Hi, we have a tender coming from the regional recycling authorities. Returned containers reach them in bags, and somebody has to take each bag at two places, lift it and shake it until everything comes loose. They want a bench-mounted rig with two robot arms and a powered hand on each to do that. Plan on 500 rigs a year. Price weighs heavily in the scoring, so aim for a factory cost under €20,000 without the control boxes.

Each hand must hold 5 kg by itself, in case the other loses its corner. A stroke up or down takes 0.8 s at most, and a whole bag 10 s. One hand grasps anything from a twisted bag neck to a 110 mm container, and comes off without tools for cleaning. The other pinches up to 25 mm of folded film. Both must reach the bench on the centre line, 750 mm in front of the stand's centre. A stop or power cut must not drop the arms or the bag. It's splashy and dusty there, so IP54. The boxes give 48 V for the arms, 24 V for the hands and a serial bus; rated power is 400 W.

The foot may take 500 x 350 mm, and the bench beside it stays free for trays. Whole rig under 70 kg, and the stand may give 1 mm at the hands. The benches have twelve M8 studs, 22 mm high: from the stand's centre, at 190 and 130 mm radius 24° either side of the long axis, and at 160 mm 35° either side, the same at both ends. They're never square, so allow 5° of turn each way. Arms get swapped between stations: base face 149 mm, four M8 on a 132 mm circle, two 8 mm dowels 120 mm apart; tool face ISO 9409-1-50-4-M6. Their technician should change a joint within an hour with hand tools.

## Design

**What a shaken bag asks of the arms**

At rest 5 kg pulls with 49 N. For a 0.7 s stroke I allow another 7.8 m/s² at the turning points, an estimate still to be tested: 5 × (9.81 + 7.8) = 88 N. Each hand must hold that alone.

I take links of 425 and 392.25 mm, and the wrist adds 95 mm. With the hand pointing down, the bag hangs up to 0.91 m from the shoulder, which is 45 N m. Hand and links add about 77 N m by my mass estimates, so the base joint sees some 122 N m. Both arms stretched forward put about 270 N m on the foot. Standing free, the rig would resist with only 71 kg × 9.81 × 0.15 m = 104 N m, so the bench studs have to hold it.

**Hanging the arms clear of the trays**

Two arms standing on the bench would take the space meant for trays, and a portal needs feet on both sides. I choose a T: one column, with a crossbar 565 mm above the bench and an arm on each end. The bar's ends are mitred by 30°, which brings each shoulder 51 mm forward for the price of a saw cut.

Stiffness sets the column. A 108 × 4 mm steel tube, 555 mm high, tilts by ML/EI = 0.0004 rad under 270 N m, or 0.4 mm at the hands. A 60 × 4 tube would give 2.5 mm and fail. Stress is no issue, at about 8 MPa.

The pedestal is sawn tube and laser-cut plate in S235, welded and powder coated. That needs no tooling, and a bolted aluminium frame would add joints that can work loose. The foot is 450 × 300 × 10 mm, with four gussets. Its arc slots let it turn 7° each way on the studs. The 12 mm mount plates are faced, tapped and reamed after welding, because welding pulls them out of true.

**One joint, two sizes**

Twelve joints a rig make 6,000 a year, and the price aim speaks for few designs. I use one joint in two sizes: 118 mm across for base, shoulder and elbow, 77 mm for the wrists. Ordinary servo gearboxes would leave backlash and force the arm's wires outside. A strain wave gear with a hollow shaft avoids both, and its crossed roller bearing carries the link.

The large motor gives 0.127 N m/A. At 16 A, through 101:1 and 75 % efficiency, that is 154 N m; I count on 150 peak and 108 rated. The small one gives 4 × 0.10 × 101 × 0.75 = 30 N m; I count on 28 peak and 11 rated. At 180°/s the motors turn at 3,030 rpm.

The housings have a side port that opens into the barrel. Milling them from solid wastes most of the metal, and pressure die casting doesn't suit the sand core that this hollow needs. So they are A356, gravity die cast round a core, with 4 and 3.2 mm walls and machined seats. The lids are moulded in PC-ABS. Between the joints run plain aluminium tubes, 86 and 67 mm across. At the upper tube's elbow end the countersinks take at most a third of the wall, and 150 N m still makes less than 15 MPa.

**Nothing may fall**

A separate disc brake would lengthen every joint. Instead a six-armed steel star sits on the motor shaft, and a spring lifts a pin between its arms when power goes. A small solenoid holds the pin down in service. From rest the joint moves at most 60°/101 = 0.6° before the pin catches, about 10 mm at a stretched hand from the base joint.

A rigid catch would shock the gear, so the star slips between a bronze washer and a wave washer, of 400 N in the large joint. With friction of 0.14 to 0.18 on mean radii of 14.3 and 17.3 mm, it slips at 1.8 to 2.3 N m. A 150 N m load on the joint puts 1.5 N m on the shaft, so the star holds.

**Two different hands**

Suction won't hold loose film through a shake. Two equal hands would save spares, but jaws that open to 110 mm are bulky for pinching an edge. So I make two.

The first has three fingers, driven by one gear motor through a 42-tooth sun gear and three 30-tooth gears. It closes on 3 mm and opens to 125 mm. At the motor's 13 N m peak each tip gets 13 × 30/42 / 3 / 0.037 m = 84 N, and I count on 80. At friction 0.6 that holds 3 × 0.6 × 80 = 144 N. Body and fingers are investment castings, since both have shapes that cost much milling.

This hand hangs in a quick changer. A bayonet needs play to turn, and play would rattle at every stroke. Here a sprung bar with a 1 in 20 taper locks on a central stud, and pushing the bar's end frees it.

The second hand has two jaws on racks, either side of one pinion. They open to 32 mm. At the 1.9 N m peak each rack gets 190 N; after guide friction I expect 140 N at the pad, which holds 2 × 0.6 × 140 = 168 N. Both gear motors have spring-applied brakes: 0.06 × 330 = 20 N m and 0.025 × 128 = 3.2 N m, more than the motors' peaks. The grip therefore stays when power goes.

**Wires, seals and taking a joint out**

400 W at 48 V is 4.2 A for each arm. One supply pair, a fused line for logic and brakes, and the bus run from board to board through the hollow shafts. The hands' 24 V cables run outside, strapped on with loops; this keeps the wire tubes small but costs free turning. Each turning gap has a PTFE ring under a rubber ring, and each lid a gasket.

A joint is built on the bench: motor, brake, gear, flange, board. Its flange has keyholes that pass over the next link's screws, ten M4 or eight M3, and twist in under their heads. An alignment screw locks the twist, and a spanner tightens the heads through the gap. So a joint comes out without the gear being opened. Lids, hands and outside cables go on last.

**Against the brief**

- **5 kg in each hand:** met for peak torque at rest, missed as a lasting hold. At worst, at full stretch with the hand level, the bag hangs 1.08 m out and the base sees about 5 × 9.81 × 1.08 + 77 = 130 of its 150 N m. With the three-finger hand held level, the bag alone puts 5 × 9.81 × 0.244 = 12 N m on a wrist rated 11, and with the hand down a fully stretched arm asks 122 of the base, rated 108. Shaken at full stretch it would ask 122 × 17.6 / 9.81 = 219 N m, over the 150 peak, so the arms must shake bent. A larger wrist would load every joint behind it, so the overload stays open: the torques of the shake have to be worked out against peaks and ratings, and its heating tested. For a lasting hold the control program must keep the hand down and the arm bent; which poses stay within 11 and 108 N m, above all 750 mm out, has to be worked out.
- **Stroke and cycle:** planned at 0.7 s and 6.75 s, to be tested.
- **Grip:** both openings met. Holding 88 N takes friction of 0.37 at the fingers, so wet film is to be tested.
- **Tool-free removal:** met for the three-finger hand. Its latch draws it on with about 45 N, less than a shaken bag's 88 N, so it would lift slightly at each stroke. A stronger spring must draw it on harder than bag and hand pull; its size, and the push that then frees it, have to be worked out.
- **Reach:** met by the arms, over 800 mm with the shorter hand at bench level. The cable loops are sized for the shake, so full stretch is to be tested.
- **Stop and power cut:** to be tested. With a wave washer of 100 N a small brake would slip at 0.27 N m at the lowest friction, where a 28 N m load brings 0.28. So the small washer presses with 130 N, which gives 0.27 × 1.3 = 0.35 N m but a harder catch for the gear: at friction 0.18 up to 0.35 × 0.18 / 0.14 × 101 = 45 N m, to be checked against its momentary limit. Taking a lid off to free a joint by hand would be too slow for someone pinned by an arm. So each lid has a soft button of TPU, moulded onto it over the solenoid's plunger. It lies 1.5 mm deep in a 14 mm opening and frees the joint 3 mm further down, which takes a fingertip and not a hand that leans on the lid. The marker card on the jaw arm's last lid has a hole round its button. The arm has to be held up while one is pressed; how hard it presses under load is to be tested.
- **IP54:** missed at the jaws, whose guide channels are open (IP40); the rest is to be tested. The guide head's open ends and slots must be sealed; what the seals' drag takes from the grip has to be worked out.
- **Supply:** 48 V and 24 V met; 400 W to be tested. The boards take the serial bus as RS-485; whether the boxes give that has to be asked of the buyer.
- **Foot, turn on the studs, base and tool faces:** met, at 450 × 300 mm and 7°. Plate, washer and nut take 10 + 1.6 + 9.2 = 20.8 mm of the 22 mm studs. Both hands' cables and both base cables are tied down the column and leave behind the foot. Led straight to the bench, the base cables would lie up to 87 mm beside the foot and the jaw hand's up to 0.6 m, where the trays stand.
- **Mass:** met by estimate, 61 kg.
- **Give of the stand:** the column accounts for 0.4 mm; with bar, plate and bench, to be tested.
- **Joint change in an hour:** to be tested.
- **Cost:** not costed. Two joint sizes, cast housings, plain tubes and a welded stand serve it, but whether they bring it under €20,000 has to be worked out from quotes for 500 rigs a year, first for gears and motors.

One more weak spot: a finger blocked alone takes the motor's whole peak, about 250 N at its tip, and may bend slightly. Either the finger must be thicker or the motor's current limit lower, which costs grip; a stress sum has to decide.

The model that follows has neither the jaw seals nor the holding poses yet, nor the changes to latch and finger, and I hold back its release for all of these and for the costing.

design.py (build123d, millimetres) builds the pieces and their assembly, and ends with product, the parts list, where each made piece names the folder of its shop programs. Its other words: bodies: what moves as one, the first standing still; joins: how the copies of a body hold; joints: a tree, each at 0 in the pose drawn; stops: copies that meet at the end of a range; couples: gears, screws, belts and cables; followers: pushed along until they touch; springs: their two ends; cables: drawn only; order: each copy with the way it comes from, and how far; show: about six seconds of the product at work; stands: false if it is held, hung or bolted down; mounted: what a wall, door or bench holds; yearly: how many are made in a year; spec: the ratings, loads, sizes and flows of such a product; drives: what moves each axis; tools: tool points with their payload. Part 1 of 4:

FILE: design.py
"""Dual-arm bag shaking rig: two six-axis collaborative arms on a T pedestal, with a three-finger and a parallel gripper."""

import functools
import math
from collections import defaultdict
from types import SimpleNamespace as Sizes

from build123d import *


CUT = Mode.SUBTRACT
ON_FLOOR = (Align.CENTER, Align.CENTER, Align.MIN)

# Metric screws
PITCH = {2: 0.4, 2.5: 0.45, 3: 0.5, 4: 0.7, 5: 0.8, 6: 1, 8: 1.25, 12: 1.5}
CLEAR = {2: 2.4, 2.5: 2.9, 3: 3.4, 4: 4.5, 6: 6.6, 8: 8.5}
HEAD = {2: 3.8, 2.5: 4.5, 3: 5.5, 4: 7, 6: 10, 8: 13}
SUNK_HEAD = {3: 6.72, 4: 8.96}
BUTTON_HEAD, LOW_HEAD = {4: 7.6}, {6: 4}  # diameter to ISO 7380; height to DIN 7984
WASHER = {3: (7, 0.5), 4: (9, 0.8), 8: (16, 1.6)}
HEXAGON = {3: (5.5, 2), 4: (7, 2.8)}
DOG = {2: (1, 0.5), 3: (2, 1.5), 5: (3.5, 2.5)}  # diameter and length of an ISO 4028 point
LEAD_IN = 0.5
PILOT_PLAY, CLOSE_PLAY, KEYWAY_PLAY = 0.1, 0.04, 0.15  # retaining compound fills a keyway's play
BOND_GAP = 0.06
PRESS = 0.02

# Pedestal
FOOT_L, FOOT_W, FOOT_T, FOOT_CORNER = 450, 300, 10, 120
FOOT_SLOT_W = 9
FOOT_SLOTS = [(190, -32, 32), (160, -42, 42), (130, 14, 56), (130, -56, -14), (100, 20, 58), (100, -58, -20)]  # radius, from and to angle
FOOT_BOLTS = [(190, 24), (190, -24), (160, 35), (160, -35), (130, 24), (130, -24)]
FOOT_STUD_L = 22
NUT = Sizes(m=8, flats=13, h=6.8, collar_h=9.2)
FOOT_VENT_D = 20
PIPE_D = 108
PIPE_WALL = 4
BAR_Z, BAR_HALF, SPLAY = 565, 200, 30
SADDLE_DROP = 15
GUSSET_H, GUSSET_BASE, GUSSET_TOP, GUSSET_TOE, GUSSET_SNIPE = 150, 57, 19, 10, 8
MOUNT_D, MOUNT_T = 149, 12

# Base bracket: four M8 on a 132 circle and two 8 mm dowels
BASE_D, BASE_H, BASE_RIM_H, BASE_CONE_D, BASE_CONE_H, BASE_SEAT_H = 149, 24, 13, 128, 20, 10
BASE_BOLT_R, BASE_POCKET_D = 66, 16
BASE_DOWEL_R, BASE_DOWEL_D, BASE_DOWEL_L, BASE_ROOM_D, BASE_PILOT_H = 60, 8, 14, 91, 7
BASE_GLAND_Z, BASE_GLAND_X, BASE_CABLE_D = 9, 69.5, 7

# Links
UPPER_ARM, FOREARM, FOREARM_DROP = 425, 392.25, 56.15
UPPER = Sizes(d=86, wall=3, neck_d=91, port_x=76, spigot=22, m=4, screws=10)
FORE = Sizes(d=67, wall=2.5, neck_d=69, port_x=48, spigot=18, m=3, screws=8)
UPPER_FLANGE_T, UPPER_FLANGE_SPIGOT, UPPER_BLEND, UPPER_COLLAR_Z = 7, 30, 3, 10.5
UPPER_DOWEL_D, UPPER_DOWEL_L = 4, 8
FORE_RING_D, FORE_BAND_W, FORE_COLLAR_W = 70, 3.3, 2
SPIGOT_WALL, TUBE_STOCK = 5.5, 0.5  # the tubes are bored out by this at both ends
BEND_X, BEND_SCREWS = 62, 4
# Elbow counterpart, section by section: a point on the inside of the bend, one on the outside, half the width
BEND_SKIN = [((57.5, 0), (-57.5, 0), 57.5), ((57.3, -5), (-57.3, -9), 57.3), ((56, -11), (-53, -29), 54), ((55, -16), (-38, -56), 47.5),
             ((56, -19.8), (-11, -78), 40), ((58.5, -21.3), (25, -88.5), 35.7), ((BEND_X, -21.65), (BEND_X, -90.65), 34.5)]
BEND_ROOM = [((42, 0), (-42, 0), 42), ((42, -8), (-42, -12), 42), ((43, -16), (-42, -30), 43), ((46, -23), (-33, -54), 41.5),
             ((51, -27.5), (-8, -74), 35.5), ((56.5, -29.9), (26, -82.5), 29.5), ((BEND_X, -30.65), (BEND_X, -81.65), 25.5)]

# Joints. Origin on the output face, z toward the lid, x toward the side port.
LARGE = Sizes(
    name="Large", r=59, front=7, port_z=65.2, port_x=70.65, port_r=57.5, blend=10, rim_z=105.5, top=133, lid_r=52, lid_screws={45: 12, 135: 30, 225: 30, 315: 12}, flange_t=3,
    wall=4, lid_wall=2.2, ring_t=12, floor_z=49, web_z=46, stock=1.5, corner_y=24,
    m=4, link_r=50, link_angles=(-52, -26, 0, 26, 52), link_l=12, twist=11.5, pilot_d=88, pilot_h=6, key_m=5, key_l=16, key_z=3.5, hub_d=22, hub_h=10, tube_d=16, tube_wall=1,
    gear_size=25, gear_d=110, gear_r=51, gear_screws=12, gear_start=15, spline_d=85, spline_r=38.5, spline_screws=16, spline_l=25, spline_z=17, race_d=89, cup_d=62, hat_z=37, shoulder_z=40,
    bearing="6805", journal_d=25, bearing_d=37, bearing_w=7, bearing_z=37, lip_d=33, shaft_bore=18, nose_d=23, flat=0.8, land_d=21, lip_seal_d=29, lip_seal_w=4,
    stator_d=76, stator_bore=42, stator_z=52, stack=25, turns=4.5, rotor_bore=30, seat_r=42, seat_z=84, post_r=42, post_angles=(60, 180, 300), shield_t=7,
    pin_r=28, star_d=44, wave_t=0.7, wave_gap=1.2, wave_free=1.95, wave_newtons=400, thrust_t=1, end_d=24, groove_d=22.9, clip_t=1.2, clip_w=3, clip_lug=4.4,
    disc_r=23, board_r=46, chord=40, lead_r=32, lead_d=6, wire_d=2.4,
    sockets={"tube": (-28, -3.5), "tube signal": (-28, 6.5), "wrists": (-28, 21), "port": (32.5, 5), "port signal": (32.5, 15), "motor": (32.5, -11.5), "brake": (4, 35)},
    rated=108, peak=150, amps=16)  # 0.127 N m an ampere, through a gear that gives 75 %
SMALL = Sizes(
    name="Small", r=38.5, front=6.5, port_z=47.65, port_x=47, port_r=37.5, blend=7, rim_z=79.5, top=102, lid_r=33, lid_screws={60: 16, 180: 30, 300: 16}, flange_t=2.5,
    wall=3.2, lid_wall=2, ring_t=8, floor_z=35.5, web_z=33.5, stock=1.2, corner_y=17,
    m=3, link_r=31, link_angles=(-48, -16, 16, 48), link_l=8, twist=15, pilot_d=53, pilot_h=4.5, key_m=3, key_l=12, key_z=2.5, hub_d=16, hub_h=8, tube_d=10, tube_wall=0.5,
    gear_size=14, gear_d=70, gear_r=32, gear_screws=8, gear_start=25.5, spline_d=50, spline_r=22, spline_screws=8, spline_l=16, spline_z=11, race_d=55, cup_d=36, hat_z=26, shoulder_z=28.4,
    bearing="6802", journal_d=15, bearing_d=24, bearing_w=5, bearing_z=27, lip_d=20.6, shaft_bore=11, nose_d=14, flat=0.4, land_d=13, lip_seal_d=19, lip_seal_w=3,
    stator_d=50, stator_bore=27, stator_z=38, stack=14, turns=3.5, rotor_bore=18, seat_r=28, seat_z=58, post_r=29, post_angles=(78, 198, 318), shield_t=6.5,
    pin_r=19, star_d=28, wave_t=0.3, wave_gap=1, wave_free=2.05, wave_newtons=130, thrust_t=0.8, end_d=14, groove_d=13.4, clip_t=1, clip_w=2.1, clip_lug=3.5,
    disc_r=15.5, board_r=33, chord=26, lead_r=20.5, lead_d=4, wire_d=1.6,
    sockets={"tube": (-19, -3.5), "tube signal": (-19, 4.5), "port": (20.5, 4), "port signal": (20.5, 12.5), "motor": (20.5, -8), "brake": (-24, 14)},
    rated=11, peak=28, amps=4)  # 0.10 N m an ampere, through a gear that gives 75 %
GEAR_RATIO, JOINT_SPEED = 101, 180
PAYLOAD = 5
RIM_ANGLE = 19
RIM_SLOPE = math.tan(math.radians(RIM_ANGLE))
GASKET_T, GASKET_GAP = 1, 0.8
RING_WALL, RING_LIP, RING_SLIT, RING_PLAY, RING_STRETCH, RING_SQUEEZE = 1.6, 0.8, 0.5, 0.5, 0.6, 0.5
KEY_ANGLE, TUBE_STOP, SEAL_GRIP = 180, 1, 0.2
LID_BAND, LID_BEAD, LID_NOTCH_W = 2, 0.8, 6.4
LID_PAD = Sizes(angle=140, w=20, top=88, rise=0.5)  # on the small lids' tall side
# Lid, section by section: inset as a share of the radius, rise on the far side and over the port as shares of their heights
LID_ROWS = [(0.008, 0, 0), (0.02, 0.16, 0.17), (0.045, 0.47, 0.4), (0.078, 0.745, 0.62), (0.12, 0.905, 0.8), (0.18, 0.98, 0.95), (0.255, 1, 1)]
LID_BOSS_D, LID_BOSS_H, LID_TAP, LID_GRIP, LID_FLOOR = 8.4, 12, 7, 5.2, 2.5
RELEASE = Sizes(d=16, bore=14, l=2.8, web=0.6, stem_d=7, sunk=1.5, gap=0.5)  # the button in each lid that frees the brake
POST_H, POST_STUD, POST_TAP, POST_BOSS_D, RIB_W = 12, 12, 7, 8, 4.5
SHIELD_SPIGOT, END_FLOAT, LEAD_ANGLE, LEAD_SLOT = 2, 0.3, -30, 3
PIN_ANGLE, PIN_D, PIN_L, PIN_WELL, PIN_NECK_D, PIN_NECK_L, PIN_BORE, PIN_BORE_L = 120, 7, 6.5, 7, 2.5, 8, 4, 5
SPRING_D, SPRING_WIRE, SPRING_COILS, SPRING_FREE = 3.6, 0.25, 6, 11  # 0.95 N held down, 0.5 N engaged
SPRING_FITTED = PIN_BORE_L + PIN_WELL - PIN_L
STAR_T, STAR_LIFT, STAR_ARMS, STAR_ARM_W, STAR_CLEAR, WAVE_PRELOAD, THRUST_ROOM = 1.5, 0.5, 6, 5, 0.7, 0.2, 0.4
SOLENOID = Sizes(l=15, w=11, h=14, foot=4, yoke=1.5, screw_y=5, plunger_d=3, core_d=6, stroke=2.5)
BOARD_T, DISC_GAP, DISC_T, DISC_HUB_WALL, DISC_SCREW_Z, ROTOR_ANGLE = 1.6, 3, 0.5, 3, 1.6, 155
MAGNET_H, MAGNET_WALL, MAGNET_LIFT, MAGNET_SCREW_Z = 5, 2, 0.5, 3.4
GROMMET_L, GROMMET_WALL, GROMMET_GRIP, GROMMET_SLIT = 4, 0.8, 0.4, 0.2
DISC_HEAD_ANGLE, RING_HEAD_ANGLE = 180, 0
for j in (LARGE, SMALL):
    j.lid_angles = list(j.lid_screws)
    j.nose_z = j.flange_t + 2
    j.bearing_seat_d = j.bearing_d - (PRESS if j is LARGE else PRESS / 2)
    j.rear_seat_d = j.bearing_d + BOND_GAP / 2
    j.lead_hole_d = j.lead_d + 1.5
    j.rear_z = j.seat_z - SHIELD_SPIGOT
    j.shield_z = j.seat_z + j.shield_t
    j.star_z = j.shield_z + STAR_LIFT
    j.star_tip_r = j.pin_r - PIN_NECK_D / 2 - STAR_CLEAR
    j.thrust_z = j.star_z + STAR_T + j.wave_gap
    j.clip_z = j.thrust_z + j.thrust_t
    j.hub_z = j.clip_z + j.clip_t
    j.groove_w = j.clip_t + 0.1
    j.board_z = j.shield_z + POST_H
    j.disc_z = j.board_z - DISC_GAP
    j.magnet_z = j.board_z + BOARD_T + MAGNET_LIFT
    j.tube_z = j.magnet_z + MAGNET_H + 0.5
    j.lip_seal_z = j.flange_t - j.lip_seal_w
    j.shaft_z = j.lip_seal_z + 0.5
    j.link_screws = [side + a for side in (90, 270) for a in j.link_angles]
    j.gear_angles = [j.gear_start + k * 360 / j.gear_screws for k in range(j.gear_screws)]
    j.spline_angles = [(k + 0.5) * 360 / j.spline_screws for k in range(j.spline_screws)]
    j.gear_tap = j.floor_z - j.shoulder_z + 2 * PITCH[j.m]
    j.tube_bore = j.tube_d - 2 * j.tube_wall
    j.magnet_d = j.tube_d + 2 * MAGNET_WALL
    j.board_hole_d = j.magnet_d + 1
    j.ring_head_r = j.magnet_d / 2 + 2.9
    j.gap = j.front - j.flange_t
    j.keyhole_d = WASHER[j.m][0] + 0.5
    j.ring_bore = 2 * j.link_r + WASHER[j.m][0] + 0.2
    j.seal_d = j.ring_bore + 2 * RING_WALL
    j.seal_w = j.gap - RING_LIP + RING_SQUEEZE

# Board sockets with their plugs in: pitch, length along the row of pins, width, height, and how far the body's middle lies beside that row
PLUGS = {piece: Sizes(pitch=pitch, l=l, w=w, h=h, offset=offset) for piece, (pitch, l, w, h, offset) in {
    "Large power plug": (3.96, 8.7, 8, 17, 0), "Large motor plug": (3.96, 12.6, 8, 17, 0), "Small power plug": (2.5, 5.9, 6.4, 15.5, -1.4), "Small motor plug": (2.5, 8.4, 6.4, 15.5, -1.4),
    "Signal plug": (1.25, 7, 4.2, 7.3, -0.4), "Brake plug": (2, 5.9, 4.5, 8, 0.5),
    "Tool supply plug": (2, 5.9, 9.6, 4.8, 3.4), "Tool signal plug": (1.25, 7, 7.2, 4.4, 2), "Tool lead plug": (1.25, 13.3, 7.2, 4.4, 2),
    "Finger supply plug": (2.5, 12.4, 5.8, 9.8, 0.5), "Finger motor plug": (2.5, 22.4, 5.8, 9.8, 0.5), "Jaw supply plug": (2, 9.9, 4.5, 8, 0.5), "Jaw motor plug": (2, 17.9, 4.5, 8, 0.5)}.items()}
HEAVY_SOCKET = Sizes(ways={"tube": 2, "port": 2, "motor": 3}, pin_d=1.8, peg_d=1.6, peg=(3.25, -1.5))
CORES_D = 1.5  # the thin leads inside the tool flanges and grippers

# Tool flange: ISO 9409-1-50-4-M6
TOOL_D, TOOL_H, TOOL_FACE_D, TOOL_STEP = 75, 34.65, 63, 6.5
TOOL_BOLT_R, TOOL_RECESS_D, TOOL_DOWEL_D = 25, 31.5, 6
TOOL_BOLT_ANGLES = (45, 135, 225, 315)
TOOL_SOCKET_Z, TOOL_SOCKET_X, TOOL_FLAT_W = 16, 35.5, 14
TOOL_BOLT_TAP, TOOL_SOCKET_TAP, TOOL_SOCKET_DEPTH = 11, 9, 13
TOOL_ROOM_D, TOOL_LEDGE, TOOL_WELL_D, TOOL_WELL, TOOL_BOARD_D, TOOL_BOARD_R = 48, 20, 33, 24, 47, 20
TOOL_SPACER_H = 2  # nylon spacers keep the board's copper off the flange
TOOL_BOARD_Z = TOOL_SPACER_H - TOOL_LEDGE
TOOL_SOCKETS = {"Tool supply plug": (-13.5, -4), "Tool signal plug": (-12, 4.5), "Tool lead plug": (12, 0)}

# Three-finger gripper. Origin on the tool face, z away from the arm.
TRI_D, CHANGER_H, TRI_FRONT, TRI_COVER_T, TRI_COVER_ROUND = 71, 14, 117, 6, 3
TRI_PIVOT_R, TRI_LOBE_R, TRI_LOBE_Z, TRI_BLEND = 36, 19, 106, 8
TRI_PIVOTS = (60, 180, 300)
TRI_BORE, TRI_ROOM_D, TRI_ROOM_CORNER, CHANGER_PLATE_T, TRI_MOTOR_Z, TRI_ROOM_Z = 66, 64.8, 4, 8, 99, 105
LATCH = Sizes(d=8, y=-7, z=7, button_x=-39, dish_d=12,
              stroke=7, take_up=2.8, slope=0.05, neck_d=3.4, neck_l=6.5, ramp=2.2, stop_neck_d=4, root=0.5, end_x=7, floor_x=30)
LATCH_SPRING = Sizes(d=7.4, wire=0.9, coils=13, free=32)  # 17 N latched, 30 N pushed in
STUD = Sizes(d=10, tip_z=0, head_d=13, head_h=2, groove_r=5.5, flank=45)
STOP_PIN = Sizes(d=3, l=12, at=(-19, -3.4), z=1)
KEY_PIN = Sizes(d=6, l=12, at=(0, 24), z=6)
PLATE_RELIEF_D, PLATE_RELIEF = 56, 0.3
CONTACT = Sizes(d=10, well_d=8, at=(0, -20), floor=3, low=10.5, gap=0.5, top=20, pitch=2, pin_d=1)
TRI_BOARD_R, TRI_BOARD_HOLE, TRI_BOARD_GAP, TRI_BOARD_SCREWS = 31, 28, 10, (18, (90, 210, 330))
TRI_SOCKETS = {"Finger supply plug": (-24.5, 0), "Finger motor plug": (23.5, 0)}
TRI_BRIDGE, HEAT_PAD_D, HEAT_PAD_T = (14, 18), 16, 3.5  # the motor's bridge on the board, and the soft pad under it
TRI_SCREW_R, TRI_DOWEL_R, TRI_DOWEL_ANGLES = 27.5, 30, (17, 223)
TRI_MOTOR = Sizes(d=42, l=62, brake_d=26, brake_l=13, brake_watts=3, pilot_d=25, screw_r=17.5, screw_angles=(45, 135, 225, 315), m=4, sink=1, sink_d=8.5, shaft_d=12, key=4, flat=0)
TRI_MODULE, SUN_TEETH, PLANET_TEETH, TRI_GEAR_Z, TRI_GEAR_W = 1, 42, 30, 107, 8
TRI_JOURNAL_D, TRI_BUSH_D, TRI_SQUARE, TRI_FLOAT, FINGER_TAP = 8, 10, 5.5, 0.2, 6
FINGER_L, FINGER_W, FINGER_HUB_D, FINGER_T, FINGER_RISE, FINGER_Z = 37, 9, 13, 6, 16.5, 123.5
FINGER_WASHER_D, FINGER_WASHER_T = 9, 0.8
FINGER_OPEN, FINGER_SHUT, FINGER_WIDE = 66, 14, 150  # the sleeves meet at 14.5, and the drive stalls at its set current beyond
TIP_D, TIP_L, SLEEVE_BORE, SLEEVE_D, SLEEVE_L = 12.5, 28, 12, 16, 25
TIP_BARB_D, TIP_BARB_Z = 13.3, 24

# Parallel gripper. Origin on the tool face, z away from the arm, jaws along x.
PAR_L, PAR_W, PAR_CORNER, PAR_ADAPTER_T, PAR_BODY_H, PAR_PLATE_T, PAR_HEAD_H = 55, 29, 2, 7, 68, 4, 16
PAR_CABLE_Z, PAR_CABLE_Y, PAR_SOCKET_D = 25, -7, 8
PAR_SIDE_D, PAR_SIDE_DEPTH, PAR_SIDE_X, PAR_SIDE_Z = 3, 1.2, 11, (24, 34, 44)  # the side mounting holes are blind and plain
JAW_X, JAW_T, JAW_W, JAW_H, JAW_ROOT_H, PAD_T = 22, 10, 12, 28, 8, 1
PAR_SEAT, PAR_BOLT_ANGLES, PAR_DOWEL_ANGLE = 6.5, (90, 270), 135
PAR_ROOM_L, PAR_ROOM_W, PAR_TIE_X, PAR_TIE_Y, PAR_TIE_TAP, PAR_HEAD_SINK = 39, 24.6, 23.5, 8, 10, 3.5
PAR_DOWEL_D, PAR_DOWEL_L, PAR_DOWEL_SEAT, PAR_HEAD_DOWEL_X = 3, 8, 5, 15
PAR_TIES, PAR_DOWELS = ([(PAR_TIE_X, side * PAR_TIE_Y), (-PAR_TIE_X, -side * PAR_TIE_Y)] for side in (1, -1))
PAR_MOTOR = Sizes(d=22, l=48, brake_d=19, brake_l=11, brake_watts=2, pilot_d=10, screw_r=8.5, screw_angles=(45, 135, 225, 315), m=2, sink=2.2, sink_d=4.5, shaft_d=4, key=0, flat=0.5)
RACK_MODULE, PINION_TEETH, RACK_L, RACK_H, RACK_BACK, RACK_SCREW_Y, TANG_L, TANG_W, TANG_PLAY, TANG_SEAT = 0.5, 20, 31, 10, 12.5, 9, 8, 5, 0.3, 2
JAW_BOARD_L, JAW_BOARD_W, JAW_BOARD_SCREWS, SPACER_H = 37, 23, (8, (90, 270)), 3
JAW_SOCKETS = {"Jaw supply plug": (14.5, -5.5), "Jaw motor plug": (-15.3, 0)}
PAR_PLATE_Z = PAR_ADAPTER_T + PAR_BODY_H
PAR_HEAD_Z = PAR_PLATE_Z + PAR_PLATE_T
PINION_R = RACK_MODULE * PINION_TEETH / 2
PAD_SQUEEZE = 0.4  # past where the pads meet, so that the drive takes up its backlash and stalls at its set current
JAW_TRAVEL = JAW_X - JAW_T / 2 - PAD_T + PAD_SQUEEZE

# Outside
CARD_SIDE, CARD_T = 70, 2
HOSE_D, STRAP_W, STRAP_T, TIE_W, TIE_T = 6, 26, 1.5, 4.5, 1.2
STRAP_LAP = (160, 260)  # a strap's free end lies on its first turn between these angles from the cable
TIE_HEAD = Sizes(l=7, w=7.5, h=5.5)
TIE_ENDS = {"pipe": (140, 26), "upper arm": (320, 2), "forearm": (45, 15)}  # angle of the head from the cable, length of the tail
# The M12 plug and socket that are moulded onto the right cable: diameter, from, to
COUPLING = [(9, -32, -22, "black rubber"), (12, -22, -10, "black plastic"), (14, -10, 10, "nickel"), (12, 10, 22, "black plastic"), (9, 22, 32, "black rubber")]

POSE = {"left": (2.5, 174, 93.5, -88, 176, 141), "right": (4, -169.5, -105.2, 68, 178.5, -132)}


# ---------------------------------------------------------------- Features

def polar(r, angle):
    return r * math.cos(math.radians(angle)), r * math.sin(math.radians(angle))


def ring_of(r, angles, z=0):
    return [(*polar(r, a), z) for a in angles]


def chamfered(corners):
    """The corners of an outline; a third number breaks that corner by so much."""
    points = []
    for k, (u, v, *size) in enumerate(corners):
        if not size:
            points.append((u, v))
            continue
        for other in (corners[k - 1], corners[(k + 1) % len(corners)]):
            share = size[0] / math.dist((u, v), other[:2])
            points.append((u + (other[0] - u) * share, v + (other[1] - v) * share))
    return points


def half_section(corners):
    """The sketch of a turned shape, from (radius, height) corners."""
    with BuildSketch(Plane.XZ) as half:
        Polygon(*chamfered(corners), align=None)
    return half.sketch


def disc(d, z0, z1, mode=Mode.ADD):
    with Locations((0, 0, min(z0, z1))):
        Cylinder(d / 2, abs(z1 - z0), align=ON_FLOOR, mode=mode)


def tap_drill(m, pitch=None):
    return round(m - (pitch or PITCH[m]) + 0.01, 1)


def drill_depth(m, depth):
    return depth + 2 * PITCH[m]


def tapped(m, depth):
    """A blind thread down from the current places, with its drilled run-out."""
    disc(m, -depth, 0, CUT)
    disc(tap_drill(m), -drill_depth(m, depth), 0, CUT)


def countersunk(m, depth):
    """A hole for an ISO 10642 screw, down from the current places."""
    disc(CLEAR[m], -depth, 0, CUT)
    with Locations((0, 0, -SUNK_HEAD[m] / 2 + 1)):
        Cone(1, SUNK_HEAD[m] / 2 + 1, SUNK_HEAD[m] / 2, align=ON_FLOOR, mode=CUT)


def radial(r, z, angles):
    """Places round the z axis whose own z points outward."""
    return [Rot(0, 0, a) * Pos(r, 0, z) * Rot(0, 90, 0) for a in angles]


def evenly(count, start=0):
    return [start + k * 360 / count for k in range(count)]


def arc_slot(r, start, end, width):
    with BuildSketch() as slot:
        SlotArc(Edge.make_three_point_arc(*ring_of(r, (start, (start + end) / 2, end))), width)
    return slot.sketch


def spur_gear(module, teeth, backlash):
    """Involute teeth at 20 degrees, the first on the x axis."""
    pitch_r = module * teeth / 2
    base_r, tip_r, root_r = pitch_r * math.cos(math.radians(20)), pitch_r + module, pitch_r - 1.25 * module
    involute = lambda r: math.tan(math.acos(min(base_r / r, 1))) - math.acos(min(base_r / r, 1))
    half = lambda r: math.degrees((math.pi * module / 2 - backlash) / (2 * pitch_r) + involute(pitch_r) - involute(r))
    radii = (root_r, pitch_r, tip_r)
    with BuildSketch() as gear:
        with BuildLine():
            for a in evenly(teeth):
                ThreePointArc(*[polar(r, a - half(r)) for r in radii])
                Line(polar(tip_r, a - half(tip_r)), polar(tip_r, a + half(tip_r)))
                ThreePointArc(*[polar(r, a + half(r)) for r in radii])
                Line(polar(root_r, a + half(root_r)), polar(root_r, a + 360 / teeth - half(root_r)))
        make_face()
    return gear.sketch


def turned(corners):
    with BuildPart() as piece:
        revolve(half_section(corners), Axis.Z)
    return piece.part


def sleeve(bore, d, length):
    with BuildPart() as piece:
        disc(d, 0, length)
        disc(bore, 0, length, CUT)
    return piece.part


# ---------------------------------------------------------------- Pedestal

def make_foot_plate():
    with BuildPart() as plate:
        with BuildSketch():
            RectangleRounded(FOOT_L, FOOT_W, FOOT_CORNER)
            Circle(FOOT_VENT_D / 2, mode=CUT)
            for side in (0, 180):
                for r, start, end in FOOT_SLOTS:
                    add(arc_slot(r, side + start, side + end, FOOT_SLOT_W), mode=CUT)
        extrude(amount=FOOT_T)
    return plate.part


def make_gusset():
    with BuildPart() as gusset:
        with BuildSketch():
            Polygon(*chamfered([(0, 0, GUSSET_SNIPE), (GUSSET_BASE, 0), (GUSSET_BASE, GUSSET_TOE), (GUSSET_TOP, GUSSET_H), (0, GUSSET_H)]), align=None)
        extrude(amount=FOOT_T)
    return gusset.part


def make_column():
    """Origin on the crossbar's axis; the top is saddled to take it."""
    with BuildPart() as column:
        disc(PIPE_D, FOOT_T - BAR_Z, -SADDLE_DROP)
        disc(PIPE_D - 2 * PIPE_WALL, FOOT_T - BAR_Z, 0, CUT)
        Cylinder(PIPE_D / 2 + 0.05, 2 * PIPE_D, rotation=(0, 90, 0), mode=CUT)
    return column.part


def make_crossbar():
    """Mitred so that both arms face forward; a vent opens into the column."""
    with BuildPart() as bar:
        Cylinder(PIPE_D / 2, 2 * BAR_HALF + PIPE_D, rotation=(0, 90, 0))
        Cylinder(PIPE_D / 2 - PIPE_WALL, 2 * BAR_HALF + PIPE_D, rotation=(0, 90, 0), mode=CUT)
        for side in (-1, 1):
            split(bisect_by=Plane((side * BAR_HALF, 0, 0), z_dir=(side * math.cos(math.radians(SPLAY)), -math.sin(math.radians(SPLAY)), 0)), keep=Keep.BOTTOM)
        disc(8, -PIPE_D, 0, CUT)
    return bar.part


def make_mount_plate():
    """Origin on the face that takes the arm's base."""
    with BuildPart() as plate:
        disc(MOUNT_D, -MOUNT_T, 0)
        with Locations(*ring_of(BASE_BOLT_R, evenly(4, 45))):
            disc(8, -MOUNT_T, 0, CUT)
        with Locations(*ring_of(BASE_DOWEL_R, (90, 270))):
            disc(BASE_DOWEL_D - PRESS, -MOUNT_T, 0, CUT)
    return plate.part


# ---------------------------------------------------------------- Joint housings and lids

def rim_plane(j, lift=0):
    """The sloping plane in which housing, gasket and lid meet."""
    return Plane((0, 0, j.rim_z + lift), x_dir=(1, 0, RIM_SLOPE), z_dir=(-RIM_SLOPE, 0, 1))


def rim_height(j, x):
    return j.rim_z + RIM_SLOPE * x


def port_frame(j, x=None):
    return Pos(j.port_x if x is None else x, 0, j.port_z) * Rot(0, 90, 0)


def spigot_d(tube):
    return tube.d - 2 * tube.wall - BOND_GAP


def housing_skin(j, tube=None):
    """Barrel and side port, blended, and still long at both ends of the barrel. With a tube, the port narrows to it."""
    port_r, port_x = (tube.neck_d / 2, tube.port_x) if tube else (j.port_r, j.port_x)
    with BuildPart() as skin:
        with Locations((0, 0, j.port_z)):
            Cylinder(j.r, 4 * j.r, rotation=(0, 0, 180))
        with Locations(port_frame(j, 0)):
            disc(2 * port_r, 0, port_x + 10)
        fillet(skin.edges().filter_by(GeomType.BSPLINE), j.blend)
    return skin.part


def housing_room(j, tube=None, reach=12):
    """The hollow as it is cast: gear pocket, motor seat, the wire way round it and the side port. It runs on past the three openings."""
    inner_r, s = j.r - j.wall, j.stock
    port_r, port_x = (tube.neck_d / 2, tube.port_x) if tube else (j.port_r, j.port_x)
    mouth_d = spigot_d(tube) - 2 * SPIGOT_WALL if tube else j.pilot_d - 4
    ring_x, end_x = (port_x - 5, port_x + tube.spigot) if tube else (port_x - j.ring_t, port_x)
    boss_r, shoulder_r, turns_r = j.bearing_d / 2 + 3.5, j.gear_r - 2 * j.m, j.stator_d / 2 - 1.8
    roof = rim_height(j, j.r) + reach
    with BuildPart() as solid_core:
        revolve(half_section([(0, -reach), (j.r, -reach), (j.r, j.floor_z), (j.seat_r, j.floor_z), (j.seat_r, j.seat_z), (0, j.seat_z)]), Axis.Z)
        if not tube:
            with Locations((0, 0, -reach)):
                Box(2 * ring_x, 2 * j.corner_y, j.floor_z + reach, align=ON_FLOOR)
    with BuildPart() as port:
        with Locations(port_frame(j, 0)):
            disc(2 * (port_r - j.wall), 0, ring_x)
            disc(mouth_d, 0, end_x + reach)
        add(solid_core.part, mode=CUT)
    with BuildPart() as room:
        revolve(half_section([
            (0, j.front - reach), (j.gear_d / 2 - s, j.front - reach), (j.gear_d / 2 - s, j.shoulder_z - s), (shoulder_r, j.shoulder_z - s), (shoulder_r - 1, j.shoulder_z + s),
            (boss_r, j.shoulder_z + s, 1), (boss_r, j.bearing_z - 2.5), (j.lip_d / 2, j.bearing_z - 2.5), (j.lip_d / 2, j.web_z), (turns_r, j.web_z, 0.8), (turns_r, j.seat_z + s),
            (j.seat_r, j.seat_z + s), (j.seat_r, j.floor_z, 1.2), (inner_r, j.floor_z, 1.2), (inner_r, roof), (0, roof)]), Axis.Z)
        add(port.part)
        with BuildSketch(Plane.XY.offset(j.floor_z)):
            with PolarLocations(j.post_r, 3, j.post_angles[0]):
                Circle(POST_BOSS_D / 2)
            Circle(j.seat_r - 1, mode=CUT)
        extrude(amount=j.seat_z + s - j.floor_z, mode=CUT)
        with Locations(Rot(0, 0, j.post_angles[1]) * Pos(j.post_r, 0, j.floor_z)):
            Box(j.r - j.post_r, RIB_W, j.seat_z - j.floor_z - 4, align=(Align.MIN, Align.CENTER, Align.MIN), mode=CUT)
        for a in j.lid_angles:
            z = rim_height(j, polar(j.lid_r, a)[0]) - LID_BOSS_H
            with BuildSketch(Plane.XY.offset(z)):
                with Locations(Rot(0, 0, a) * Pos(j.lid_r + 2, 0)):
                    SlotCenterToCenter(4, LID_BOSS_D)
            extrude(amount=LID_BOSS_H + 6, mode=CUT)
    return room.part


def tube_screws(tube, count=None):
    """Places of the sunk screws round a tube's end, which lies at z = 0."""
    count = count or tube.screws
    return radial(tube.d / 2 - 0.1, tube.spigot / 2, evenly(count, 180 / count))


def lid_spot(j, angle):
    """Height of the flat spot where a lid screw's hole starts."""
    return round(rim_height(j, polar(j.lid_r, angle)[0]) - 1, 1)


def make_housing(j, tube=None):
    with BuildPart() as housing:
        add(housing_skin(j, tube))
        split(bisect_by=Plane.XY.offset(j.front))
        split(bisect_by=rim_plane(j), keep=Keep.BOTTOM)
        split(bisect_by=Plane.YZ.offset(tube.port_x if tube else j.port_x), keep=Keep.BOTTOM)
        if tube:
            with Locations(port_frame(j, tube.port_x)):
                add(turned([(0, 0), (spigot_d(tube) / 2, 0), (spigot_d(tube) / 2, tube.spigot, LEAD_IN), (0, tube.spigot)]))
        add(housing_room(j, tube), mode=CUT)
        # Seats for the gear unit, the front bearing, the stator and the end shield
        revolve(half_section([(0, j.front), (j.gear_d / 2 + LEAD_IN, j.front), (j.gear_d / 2, j.front + LEAD_IN), (j.gear_d / 2, j.shoulder_z), (0, j.shoulder_z)]) - half_section(
            [(0, 0), (j.bearing_d / 2 + 5, 0), (j.bearing_d / 2 + 5, j.top), (0, j.top)]), Axis.Z, mode=CUT)
        revolve(half_section([(0, j.bearing_z), (j.bearing_seat_d / 2, j.bearing_z), (j.bearing_seat_d / 2, j.web_z - LEAD_IN), (j.bearing_seat_d / 2 + LEAD_IN, j.web_z), (0, j.web_z)]), Axis.Z, mode=CUT)
        revolve(half_section([(0, j.stator_z), (j.stator_d / 2, j.stator_z), (j.stator_d / 2, j.seat_z - LEAD_IN), (j.stator_d / 2 + LEAD_IN, j.seat_z), (j.seat_r + 0.3, j.seat_z),
                              (j.seat_r + 0.3, j.seat_z + 3), (0, j.seat_z + 3)]), Axis.Z, mode=CUT)
        with Locations(*ring_of(j.post_r, j.post_angles, j.seat_z)):
            disc(POST_BOSS_D + 0.6, 0, 3, CUT)
            tapped(3, POST_TAP)
        with Locations(*[Pos(*p) * Rot(180, 0, 0) for p in ring_of(j.gear_r, j.gear_angles, j.shoulder_z)]):
            tapped(j.m, j.gear_tap)
        with Locations(*[(*polar(j.lid_r, a), lid_spot(j, a)) for a in j.lid_angles]):
            disc(4, 0, 3, CUT)
            tapped(3, LID_TAP)
        # The port takes the next flange on a pilot and a ring of screws, or a tube on a spigot
        if tube:
            with Locations(*[port_frame(j, tube.port_x) * place for place in tube_screws(tube)]):
                disc(tube.m, -tube.wall - SPIGOT_WALL - 1, 0, CUT)
        else:
            with Locations(port_frame(j)):
                add(pilot_seat(j), mode=CUT)
                with Locations(*ring_of(j.link_r, j.link_screws)):
                    disc(j.m, -j.ring_t - 0.1, 0, CUT)
                add(key_hole(j), mode=CUT)
    return housing.part


def pilot_seat(j):
    """What a flange's pilot needs, down from z = 0."""
    return turned([(0, 0), (j.pilot_d / 2 + LEAD_IN, 0), (j.pilot_d / 2, -LEAD_IN), (j.pilot_d / 2, -j.pilot_h - 0.5), (0, -j.pilot_h - 0.5)])


def key_place(j):
    """Where the alignment screw meets a flange's pilot."""
    return radial((j.pilot_d - PILOT_PLAY) / 2, -j.key_z, [KEY_ANGLE])[0]


def key_hole(j):
    """Its thread, through the wall round a pilot seat."""
    with BuildPart() as hole:
        with Locations(key_place(j)):
            disc(j.key_m, -0.5, j.key_l)
    return hole.part


def key_slot(j):
    """The slot in a pilot that takes the screw's dog point, in plan."""
    dog_d, dog_l = DOG[j.key_m]
    with BuildSketch() as slot:
        with Locations(Rot(0, 0, KEY_ANGLE) * Pos(j.pilot_d / 2, 0)):
            SlotCenterToCenter(2 * dog_l, dog_d + CLOSE_PLAY)
    return slot.sketch


def key_slot_top(j):
    return DOG[j.key_m][0] / 2 + 0.25 - j.key_z


def cut_key_slot(j):
    extrude(Plane.XY.offset(-j.pilot_h) * key_slot(j), amount=j.pilot_h + key_slot_top(j), mode=CUT)


def lid_loft(j, wall=0):
    """The lid's wedge-shaped dome, or with a wall the room under it."""
    far, near = (rim_height(j, x) + GASKET_GAP for x in (-j.r, j.r))
    sections = []
    for k, (inset, far_rise, near_rise) in enumerate(LID_ROWS):
        lean = k / (len(LID_ROWS) - 1)
        r = j.r * (1 - inset) - wall * (1 - lean ** 4)
        low, high = far + (j.top - far) * far_rise - wall * lean ** 2, near + (j.top - near) * near_rise - wall * math.sqrt(lean)
        if k == 0:
            low, high = (rim_height(j, x) + GASKET_GAP - 0.5 for x in (-r, r))
        slope = (high - low) / (2 * r)
        with BuildSketch(Plane((0, 0, (low + high) / 2), x_dir=(1, 0, slope), z_dir=(-slope, 0, 1))) as section:
            Ellipse(r * math.hypot(1, slope) + 1e-4, r, rotation=180)
        sections.append(section.sketch)
    with BuildPart() as dome:
        loft(sections)
    return dome.part


def lid_seat(j, angle):
    """Height at which a lid screw's head bears."""
    return lid_spot(j, angle) + j.lid_screws[angle] - LID_GRIP


def lid_post(j, angle, width, z):
    """A drafted post round a lid screw, from z upward and out through the side."""
    with BuildPart() as post:
        with BuildSketch(Plane.XY.offset(z)):
            with Locations(Rot(0, 0, angle) * Pos(j.lid_r + 6, 0)):
                SlotCenterToCenter(12, width)
        extrude(amount=j.top + 2 - z, taper=-1)
    return post.part


def lid_pad(j):
    """A low raised field that follows the dome and runs down into the band."""
    with BuildPart() as pad:
        add(lid_loft(j, -LID_PAD.rise))
        with Locations(Rot(0, 0, LID_PAD.angle)):
            Box(j.r + 2, LID_PAD.w, LID_PAD.top, align=(Align.MIN, Align.CENTER, Align.MIN), mode=Mode.INTERSECT)
        split(bisect_by=rim_plane(j, GASKET_GAP + LID_BAND - 0.2))
    return pad.part


def lid_outside(j):
    """The dome on its band, a bead that stands proud of the housing."""
    with BuildPart() as band:
        disc(2 * (j.r + LID_BEAD), 0, j.top)
        split(bisect_by=rim_plane(j, GASKET_GAP + LID_BAND), keep=Keep.BOTTOM)
        fillet(band.edges().filter_by(GeomType.ELLIPSE), LID_BEAD)
    with BuildPart() as outside:
        add(lid_loft(j))
        add(band.part)
        if j is SMALL:
            add(lid_pad(j))
        split(bisect_by=rim_plane(j, GASKET_GAP))
        for a in j.lid_angles:
            add(lid_post(j, a, LID_NOTCH_W, lid_seat(j, a)), mode=CUT)
            with Locations((*polar(j.lid_r, a), lid_seat(j, a))):
                disc(CLEAR[3], -LID_FLOOR, 0, CUT)
    return outside.part


def lid_room(j):
    with BuildPart() as room:
        add(lid_loft(j, j.lid_wall))
        for a in j.lid_angles:
            add(lid_post(j, a, LID_BOSS_D + 0.4, lid_spot(j, a) - 4), mode=CUT)
            depth = lid_seat(j, a) - LID_FLOOR - lid_spot(j, a)
            with Locations((*polar(j.lid_r, a), lid_spot(j, a))):
                Cone(2.2 + depth / 50, 2.2, depth, align=ON_FLOOR)
    return room.part


def make_lid(j):
    with BuildPart() as lid:
        add(lid_outside(j))
        add(lid_room(j).solids(), mode=CUT)
        with Locations((*polar(j.pin_r, PIN_ANGLE), j.top)):
            disc(RELEASE.bore + 1, -RELEASE.l, 1, CUT)
            add(release_button(j))
    return lid.part


def release_button(j):
    """Soft TPU, moulded onto the PC-ABS lid in a second shot. A fingertip pushes the solenoid's plunger down with it, and so the brake pin; the flat web springs back by itself."""
    b, r, stem = RELEASE, RELEASE.d / 2, RELEASE.stem_d / 2
    end = j.board_z + BOARD_T + SOLENOID.h + 1.5 + SOLENOID.stroke + b.gap - j.top  # just above the plunger when the brake is shut
    return turned([(0, end), (stem, end, 0.5), (stem, -b.l), (r, -b.l), (r, 0), (b.bore / 2, 0), (b.bore / 2, b.web - b.l), (stem, b.web - b.l), (stem, -b.sunk), (0, -b.sunk)])


def make_gasket(j):
    """Flat, as it is cut from 40 Shore A sheet; the lid screws squeeze it by a fifth at 0.4 N m."""
    stretch = math.hypot(1, RIM_SLOPE)
    screws = [(x * stretch, y) for x, y, _ in ring_of(j.lid_r, j.lid_angles)]
    with BuildPart() as gasket:
        with BuildSketch():
            Ellipse((j.r - j.wall) * stretch, j.r - j.wall)
            with Locations(*screws):
                Circle(5, mode=CUT)
        window = extrude(amount=GASKET_T, mode=Mode.PRIVATE)
        with BuildSketch():
            Ellipse(j.r * stretch, j.r)
            with Locations(*screws):
                Circle(1.9, mode=CUT)
        extrude(amount=GASKET_T)
        add(window, mode=CUT)
    return gasket.part


# ---------------------------------------------------------------- Inside a joint

def output_flange_section(j):
    pilot_r, seat_r, seal_r, tube_r = (j.pilot_d - PILOT_PLAY) / 2, j.spline_d / 2, j.lip_seal_d / 2, (j.tube_d + BOND_GAP) / 2
    return [(j.tube_bore / 2, -j.hub_h, 0.3), (j.hub_d / 2, -j.hub_h, LEAD_IN), (j.hub_d / 2, -j.pilot_h), (pilot_r, -j.pilot_h, LEAD_IN), (pilot_r, 0), (j.r, 0, 0.3),
            (j.r, j.flange_t, 0.3), (seat_r + 1.8, j.flange_t), (seat_r + 1.8, j.nose_z), (seat_r, j.nose_z, LEAD_IN), (seat_r, j.flange_t), (seal_r, j.flange_t, LEAD_IN),
            (seal_r, j.lip_seal_z), (tube_r, j.lip_seal_z, LEAD_IN), (tube_r, TUBE_STOP - j.hub_h), (j.tube_bore / 2, TUBE_STOP - j.hub_h)]


def keyhole(j, angle):
    with BuildSketch() as hole:
        add(arc_slot(j.link_r, angle, angle + j.twist, CLEAR[j.m]))
        with Locations(polar(j.link_r, angle + j.twist)):
            Circle(j.keyhole_d / 2)
    return hole.sketch


def make_output_flange(j):
    """Screwed to the gear's ring; its keyholes twist in under the screws of the next link, whose alignment screw then locks the twist."""
    with BuildPart() as flange:
        revolve(half_section(output_flange_section(j)), Axis.Z)
        for a in j.link_screws:
            extrude(keyhole(j, a), amount=j.flange_t, dir=(0, 0, 1), mode=CUT)
        with Locations(*ring_of(j.spline_r, j.spline_angles)):
            disc(CLEAR[j.m], -j.pilot_h, j.flange_t, CUT)
            disc(HEAD[j.m] + 0.5, -j.pilot_h, -0.3, CUT)
        cut_key_slot(j)
    return flange.part


def make_lip_seal(j):
    """Sits in the flange and runs on the shaft's end, with its open side toward the gear's grease."""
    r, land, w = (j.lip_seal_d + SEAL_GRIP) / 2, j.land_d / 2, j.lip_seal_w
    return turned([(land + 0.5, 0), (r, 0, 0.3), (r, w), (r - 0.9, w), (r - 0.9, 1), (land + 1.2, 1), (land + 1, w - 0.4), (land + 0.3, w - 0.4), (land - SEAL_GRIP, w - 1)])


def wire_tube_l(j):
    return j.tube_z + j.hub_h - TUBE_STOP


def tube_dimple(j):
    """The hole that clocks the magnet ring and sets its height."""
    return radial(j.tube_d / 2, j.magnet_z + MAGNET_SCREW_Z + j.hub_h - TUBE_STOP, [0])[0]


def make_wire_tube(j):
    """Bonded into the flange in a jig that centres its far end; it turns the magnet ring and shields the wires from the shaft.
    Finished leads pass it, the power lead first: its plug is 11.8 across the corners for a bore of 14, or 8.7 for a bore of 9."""
    with BuildPart() as tube:
        add(sleeve(j.tube_bore, j.tube_d, wire_tube_l(j)))
        with Locations(tube_dimple(j)):
            disc(DOG[2][0] + 0.1, -j.tube_wall - 0.5, 0, CUT)
    return tube.part


def slit(ring):
    """Cut open along one side, so that it goes round leads that have their plugs on."""
    with BuildPart() as piece:
        add(ring)
        Box(20, GROMMET_SLIT, 40, align=(Align.MIN, Align.CENTER, Align.CENTER), mode=CUT)
    return piece.part


def make_grommet(j):
    """Opened round the threaded leads and pushed into each end of the wire tube; origin under its rim."""
    bore, r, rim = j.tube_bore / 2 - GROMMET_WALL, (j.tube_bore + GROMMET_GRIP) / 2, j.tube_d / 2
    return slit(turned([(bore, -GROMMET_L), (r, -GROMMET_L, 0.3), (r, 0), (rim, 0), (rim, GROMMET_WALL, 0.3), (bore, GROMMET_WALL, 0.3)]))

def shaft_section(j, stock=0):
    """Land for the lip seal, nose for the wave generator, front journal, rotor collar and seat, rear journal, brake seat, and the end for thrust washer, circlip and encoder."""
    bore, nose, journal, free = j.shaft_bore / 2, (j.nose_d + PRESS) / 2 + stock, (j.journal_d + PRESS / 2) / 2 + stock, j.journal_d / 2 - 0.1
    abutment, collar, rotor = j.journal_d / 2 + 1.3, j.rotor_bore / 2 + 1.5, (j.rotor_bore - BOND_GAP) / 2 + stock
    land, end, end_z = j.land_d / 2 + stock, j.end_d / 2 + stock, j.thrust_z - THRUST_ROOM
    front, rotor_z, rear = j.bearing_z + j.bearing_w, j.stator_z - 1, j.rear_z + j.bearing_w
    return [(bore, j.shaft_z), (land, j.shaft_z, LEAD_IN), (land, j.nose_z), (nose, j.nose_z, 0.3), (nose, j.spline_z), (free, j.spline_z), (free, j.bearing_z - 1), (journal, j.bearing_z - 0.3),
            (journal, front), (abutment, front), (abutment, rotor_z - 3), (collar, rotor_z - 3), (collar, rotor_z), (rotor, rotor_z), (rotor, rotor_z + j.stack + 2), (abutment, rotor_z + j.stack + 3.5),
            (abutment, j.rear_z), (journal, j.rear_z), (journal, rear + 0.3), (free, rear + 1), (free, end_z), (end, end_z), (end, j.disc_z, 0.3), (bore, j.disc_z)]


def make_motor_shaft(j):
    with BuildPart() as shaft:
        revolve(half_section(shaft_section(j)), Axis.Z)
        with Locations((0, 0, j.hub_z - j.groove_w)):
            add(sleeve(j.groove_d, j.journal_d, j.groove_w), mode=CUT)  # DIN 471
        for d, z0, z1 in ((j.nose_d, j.nose_z, j.spline_z), (j.end_d, j.thrust_z - THRUST_ROOM, j.disc_z)):
            with Locations((d / 2 - j.flat, 0, z0)):
                Box(2, d, z1 - z0, align=(Align.MIN, Align.CENTER, Align.MIN), mode=CUT)
    return shaft.part


def shield_outline(j):
    with BuildSketch() as outline:
        Circle(j.seat_r)
        with Locations(*ring_of(j.post_r, j.post_angles)):
            Circle(POST_BOSS_D / 2)
        fillet([v for v in outline.vertices() if abs(math.hypot(v.X, v.Y) - j.seat_r) < 0.01 and abs(v.Y) > 0.01], 5)
    return outline.sketch


def make_end_shield(j):
    """Guides the brake pin and carries the rear bearing, which is bonded where the shaft puts it, so that nothing pinches the pair."""
    spigot_r, seat_r, seat_z = (j.stator_d - CLOSE_PLAY) / 2, j.rear_seat_d / 2, j.rear_z + j.bearing_w + END_FLOAT
    with BuildPart() as shield:
        extrude(Plane.XY.offset(j.seat_z) * shield_outline(j), amount=j.shield_t)
        revolve(half_section([(0, j.rear_z), (spigot_r, j.rear_z, LEAD_IN), (spigot_r, j.seat_z), (0, j.seat_z)]), Axis.Z)
        revolve(half_section([(0, j.rear_z), (seat_r + LEAD_IN, j.rear_z), (seat_r, j.rear_z + LEAD_IN), (seat_r, seat_z), (0, seat_z)]), Axis.Z, mode=CUT)
        disc(j.lip_d, j.rear_z, j.shield_z, CUT)
        with Locations(*ring_of(j.post_r, j.post_angles)):
            disc(CLEAR[3], j.seat_z, j.shield_z, CUT)
        with Locations(polar(j.lead_r, LEAD_ANGLE)):
            disc(j.lead_hole_d, j.rear_z, j.shield_z, CUT)
        # The motor's leads slip in from the side, with their plug on
        with Locations(Rot(0, 0, LEAD_ANGLE) * Pos(j.lead_r, 0, j.rear_z)):
            Box(j.seat_r, LEAD_SLOT, j.shield_z - j.rear_z, align=(Align.MIN, Align.CENTER, Align.MIN), mode=CUT)
        with Locations((*polar(j.pin_r, PIN_ANGLE), j.shield_z)):
            add(turned([(0, 0), (PIN_D / 2 + 0.3, 0), (PIN_D / 2, -0.3), (PIN_D / 2, -PIN_WELL), (0, -PIN_WELL)]), mode=CUT)
    return shield.part


def brake_washer_section(j):
    """Bears on the rear bearing's inner ring only, and gives the star its friction face."""
    bore, foot, face, h = j.journal_d / 2 + 0.05, j.journal_d / 2 + 1.3, j.lip_d / 2 - 0.5, j.star_z - j.rear_z - j.bearing_w
    return [(bore, 0), (foot, 0), (foot, 0.6), (face, 0.6), (face, h), (bore, h)]


def make_brake_washer(j):
    return turned(brake_washer_section(j))


def make_brake_star(j):
    """Slips between the washer and the wave washer when the pin catches an arm. Its faces are dressed with ceramic brake paste, friction 0.14 to 0.18:
    1.8 to 2.3 N m in a large joint and 0.35 to 0.45 in a small one."""
    with BuildPart() as star:
        with BuildSketch() as outline:
            Circle(j.star_d / 2)
            with PolarLocations(0, STAR_ARMS, 180 / STAR_ARMS):
                Rectangle(j.star_tip_r + 1, STAR_ARM_W, align=(Align.MIN, Align.CENTER))
            Circle(j.star_tip_r, mode=Mode.INTERSECT)
            fillet([v for v in outline.vertices() if abs(math.hypot(v.X, v.Y) - j.star_d / 2) < 0.01 and abs(v.Y) > 0.01], 0.8)
            Circle(j.journal_d / 2 + 0.05, mode=CUT)
        extrude(amount=STAR_T)
    return star.part


def make_thrust_washer(j):
    """Keyed on the shaft's flat, it holds the wave washer down against the circlip; its rim overhangs the brake pin's barrel and keeps that in."""
    with BuildPart() as washer:
        with BuildSketch():
            Circle(j.star_tip_r)
            with BuildSketch(mode=CUT):
                Circle((j.end_d + PILOT_PLAY) / 2)
                with Locations((j.end_d / 2 - j.flat + PILOT_PLAY / 2, 0)):
                    Rectangle(2, j.end_d, align=(Align.MIN, Align.CENTER), mode=CUT)
        extrude(amount=j.thrust_t)
    return washer.part


def brake_pin_section():
    """Held down, only the neck stands beside the star; the spring inside lifts the barrel between its arms."""
    r = PIN_D / 2 - 0.08
    return [(0, PIN_BORE_L), (PIN_BORE / 2, PIN_BORE_L), (PIN_BORE / 2, 0), (r, 0, 0.3), (r, PIN_L, 0.3), (PIN_NECK_D / 2, PIN_L), (PIN_NECK_D / 2, PIN_L + PIN_NECK_L, 0.3), (0, PIN_L + PIN_NECK_L)]


def make_brake_pin():
    return turned(brake_pin_section())


def make_brake_spring():
    return sleeve(SPRING_D - 2 * SPRING_WIRE, SPRING_D, SPRING_FITTED)


def ptfe_ring_section(j):
    """z = 0 on the housing's face: the lip that slides there, and the band that covers the connection screws."""
    return [(j.ring_bore / 2, 0), (j.ring_bore / 2, RING_PLAY - j.gap), (j.seal_d / 2, RING_PLAY - j.gap, 0.3), (j.seal_d / 2, -RING_LIP), (j.r - 0.3, -RING_LIP), (j.r - 0.3, 0)]


def make_ptfe_ring(j):
    """Slit, and sprung in over the connection screws; the flat ring draws the slit shut."""
    with BuildPart() as ring:
        revolve(half_section(ptfe_ring_section(j)), Axis.Z)
        Box(j.r, RING_SLIT, j.front, align=(Align.MIN, Align.CENTER, Align.MAX), mode=CUT)
    return ring.part


def make_flat_ring(j):
    """Stretched over the PTFE ring's band, and squeezed by a seventh between its lip and the flange. It turns with both, and presses the lip onto the housing."""
    return sleeve(j.seal_d - RING_STRETCH, 2 * j.r - RING_STRETCH, j.seal_w)


def board_outline(j):
    """Round, with a flat toward the port for the wires and room for the lid's bosses; it lifts off over the magnet ring."""
    with BuildSketch() as outline:
        Circle(j.board_r)
        with Locations((j.chord, 0)):
            Rectangle(j.r, 2 * j.r, align=(Align.MIN, Align.CENTER), mode=CUT)
        with Locations(*ring_of(j.lid_r, [a for a in j.lid_angles if j.lid_r - j.board_r < 6])):
            Circle(5.6, mode=CUT)
        Circle(j.board_hole_d / 2, mode=CUT)
    return outline.sketch


def solenoid_frame(j):
    return Rot(0, 0, PIN_ANGLE) * Pos(j.pin_r, 0, 0)


def board_holes(j):
    """Place and diameter: three standoffs, the solenoid's plunger and its two screws."""
    on_solenoid = lambda y: tuple((solenoid_frame(j) * Pos(0, y, 0)).position)[:2]
    return [*[(polar(j.post_r, a), 3.2) for a in j.post_angles], (on_solenoid(0), 4), (on_solenoid(SOLENOID.screw_y), 2.2), (on_solenoid(-SOLENOID.screw_y), 2.2)]


def heavy_socket_holes(j):
    """Pins and keying peg of the DF63 sockets; the board's finer holes are left out."""
    holes = []
    for socket, ways in HEAVY_SOCKET.ways.items() if j is LARGE else ():
        (x, y), pitch = j.sockets[socket], PLUGS[socket_plug(j, socket)].pitch
        first = y - pitch * (ways - 1) / 2
        holes += [*[((x, first + k * pitch), HEAVY_SOCKET.pin_d) for k in range(ways)], ((x + HEAVY_SOCKET.peg[0], first + HEAVY_SOCKET.peg[1]), HEAVY_SOCKET.peg_d)]
    return holes


def make_drive_board(j):
    with BuildPart() as board:
        extrude(board_outline(j), amount=BOARD_T)
        for place, d in board_holes(j) + heavy_socket_holes(j):
            with Locations(place):
                disc(d, 0, BOARD_T, CUT)
    return board.part


# Bought parts of a joint. The gear units have their catalogue's diameters and bolt circles; teeth and rollers are left out

def make_flexspline(j):
    """The thin toothed cup with its brim, fixed to the housing."""
    r, brim = j.cup_d / 2, j.race_d / 2 + 0.6
    with BuildPart() as flexspline:
        revolve(half_section([(r - 0.5, j.nose_z), (r, j.nose_z), (r, j.shoulder_z - 1.5), (brim, j.shoulder_z - 1.5), (brim, j.hat_z), (j.gear_d / 2 - 0.2, j.hat_z), (j.gear_d / 2 - 0.2, j.shoulder_z),
                              (brim, j.shoulder_z), (brim, j.shoulder_z - 1), (r - 0.5, j.shoulder_z - 1)]), Axis.Z)
        with Locations(*ring_of(j.gear_r, j.gear_angles)):
            disc(CLEAR[j.m], j.hat_z, j.shoulder_z, CUT)
    return flexspline.part


def make_circular_spline(j):
    with BuildPart() as ring:
        bore, r = j.cup_d / 2 + 0.05, (j.spline_d - CLOSE_PLAY) / 2
        revolve(half_section([(bore, j.flange_t), (r, j.flange_t, LEAD_IN), (r, j.spline_z), (bore, j.spline_z)]), Axis.Z)
        with Locations(*ring_of(j.spline_r, j.spline_angles)):
            disc(CLEAR[j.m], j.flange_t, j.spline_z, CUT)
    return ring.part


def make_wave_generator(j):
    """The cam in its thin ball bearing, bored to order with a flat."""
    r, race = j.cup_d / 2 - 0.55, j.cup_d * 0.09
    with BuildPart() as cam:
        revolve(half_section([(0, j.nose_z), (r - race, j.nose_z), (r - race, j.nose_z + 1), (r - 1.2, j.nose_z + 1), (r - 1.2, j.nose_z), (r, j.nose_z), (r, j.spline_z - 1), (r - 1.2, j.spline_z - 1),
                              (r - 1.2, j.spline_z - 2), (r - race, j.spline_z - 2), (r - race, j.spline_z - 1), (j.nose_d / 2 + 3, j.spline_z - 1), (j.nose_d / 2 + 3, j.spline_z), (0, j.spline_z)]), Axis.Z)
        with BuildSketch():
            Circle(j.nose_d / 2)
            with Locations((j.nose_d / 2 - j.flat + 0.02, 0)):
                Rectangle(2, j.nose_d, align=(Align.MIN, Align.CENTER), mode=CUT)
        extrude(amount=j.spline_z, mode=CUT)
    return cam.part


def raceway(j, side):
    """The edge of a crossed roller bearing's ring, with its vee."""
    r, middle, vee = j.race_d / 2 + side * 0.04, (j.spline_z + j.hat_z) / 2, j.m * 0.6
    return [(r, middle - vee), (r + side * vee, middle), (r, middle + vee)]


def make_roller_inner_ring(j):
    bore, r = j.cup_d / 2 + 1.2, j.race_d / 2 - 0.04
    with BuildPart() as ring:
        revolve(half_section([(bore, j.spline_z), (r, j.spline_z), *raceway(j, -1), (r, j.hat_z), (bore, j.hat_z)]), Axis.Z)
        with Locations(*ring_of(j.spline_r, j.spline_angles)):
            disc(j.m, j.spline_z, j.spline_l + 1.5, CUT)
    return ring.part


def make_roller_outer_ring(j):
    bore, r = j.race_d / 2 + 0.04, j.gear_d / 2 - 0.01
    with BuildPart() as ring:
        revolve(half_section([(bore, j.spline_z + 1), *raceway(j, 1), (bore, j.hat_z), (r, j.hat_z, LEAD_IN), (r, j.spline_z + 1, LEAD_IN)]), Axis.Z)
        with Locations(*ring_of(j.gear_r, j.gear_angles)):
            disc(CLEAR[j.m], j.spline_z, j.hat_z, CUT)
    return ring.part


def make_stator(j):
    """The lamination stack with its end turns."""
    bore, r, top = j.stator_bore / 2, (j.stator_d - BOND_GAP) / 2, j.stator_z + j.stack
    return turned([(bore, j.stator_z), (bore + 1.5, j.stator_z), (bore + 1.5, j.stator_z - j.turns, 1.5), (r - 2.6, j.stator_z - j.turns, 1.5), (r - 2.6, j.stator_z), (r, j.stator_z), (r, top),
                   (r - 2.6, top), (r - 2.6, top + j.turns, 1.5), (bore + 1.5, top + j.turns, 1.5), (bore + 1.5, top), (bore, top)])


def make_rotor(j):
    return sleeve(j.rotor_bore, j.stator_bore - 1, j.stack + 2)


def make_bearing_ring(j, outer):
    parting = j.journal_d + 0.32 * (j.bearing_d - j.journal_d)
    if outer:
        return turned([(parting / 2 + 0.25, 0), (j.bearing_d / 2, 0, 0.3), (j.bearing_d / 2, j.bearing_w, 0.3), (parting / 2 + 0.25, j.bearing_w)])
    return turned([(j.journal_d / 2, 0, 0.3), (parting / 2, 0), (parting / 2, j.bearing_w), (j.journal_d / 2, j.bearing_w, 0.3)])


def make_wave_washer(j):
    bore, rise = j.journal_d / 2 + 0.1, j.wave_gap + WAVE_PRELOAD - j.wave_t
    with BuildPart() as washer:
        for start in evenly(6):
            sections = []
            for a in range(round(start), round(start) + 61, 10):
                with BuildSketch(Plane(Rot(0, 0, a) * Plane.XZ.location)) as section:
                    with Locations((bore, rise * (1 - math.cos(math.radians(3 * a))) / 2)):
                        Rectangle(j.star_d / 2 - bore, j.wave_t, align=(Align.MIN, Align.MIN))
                sections.append(section.sketch)
            loft(sections)
    return washer.part
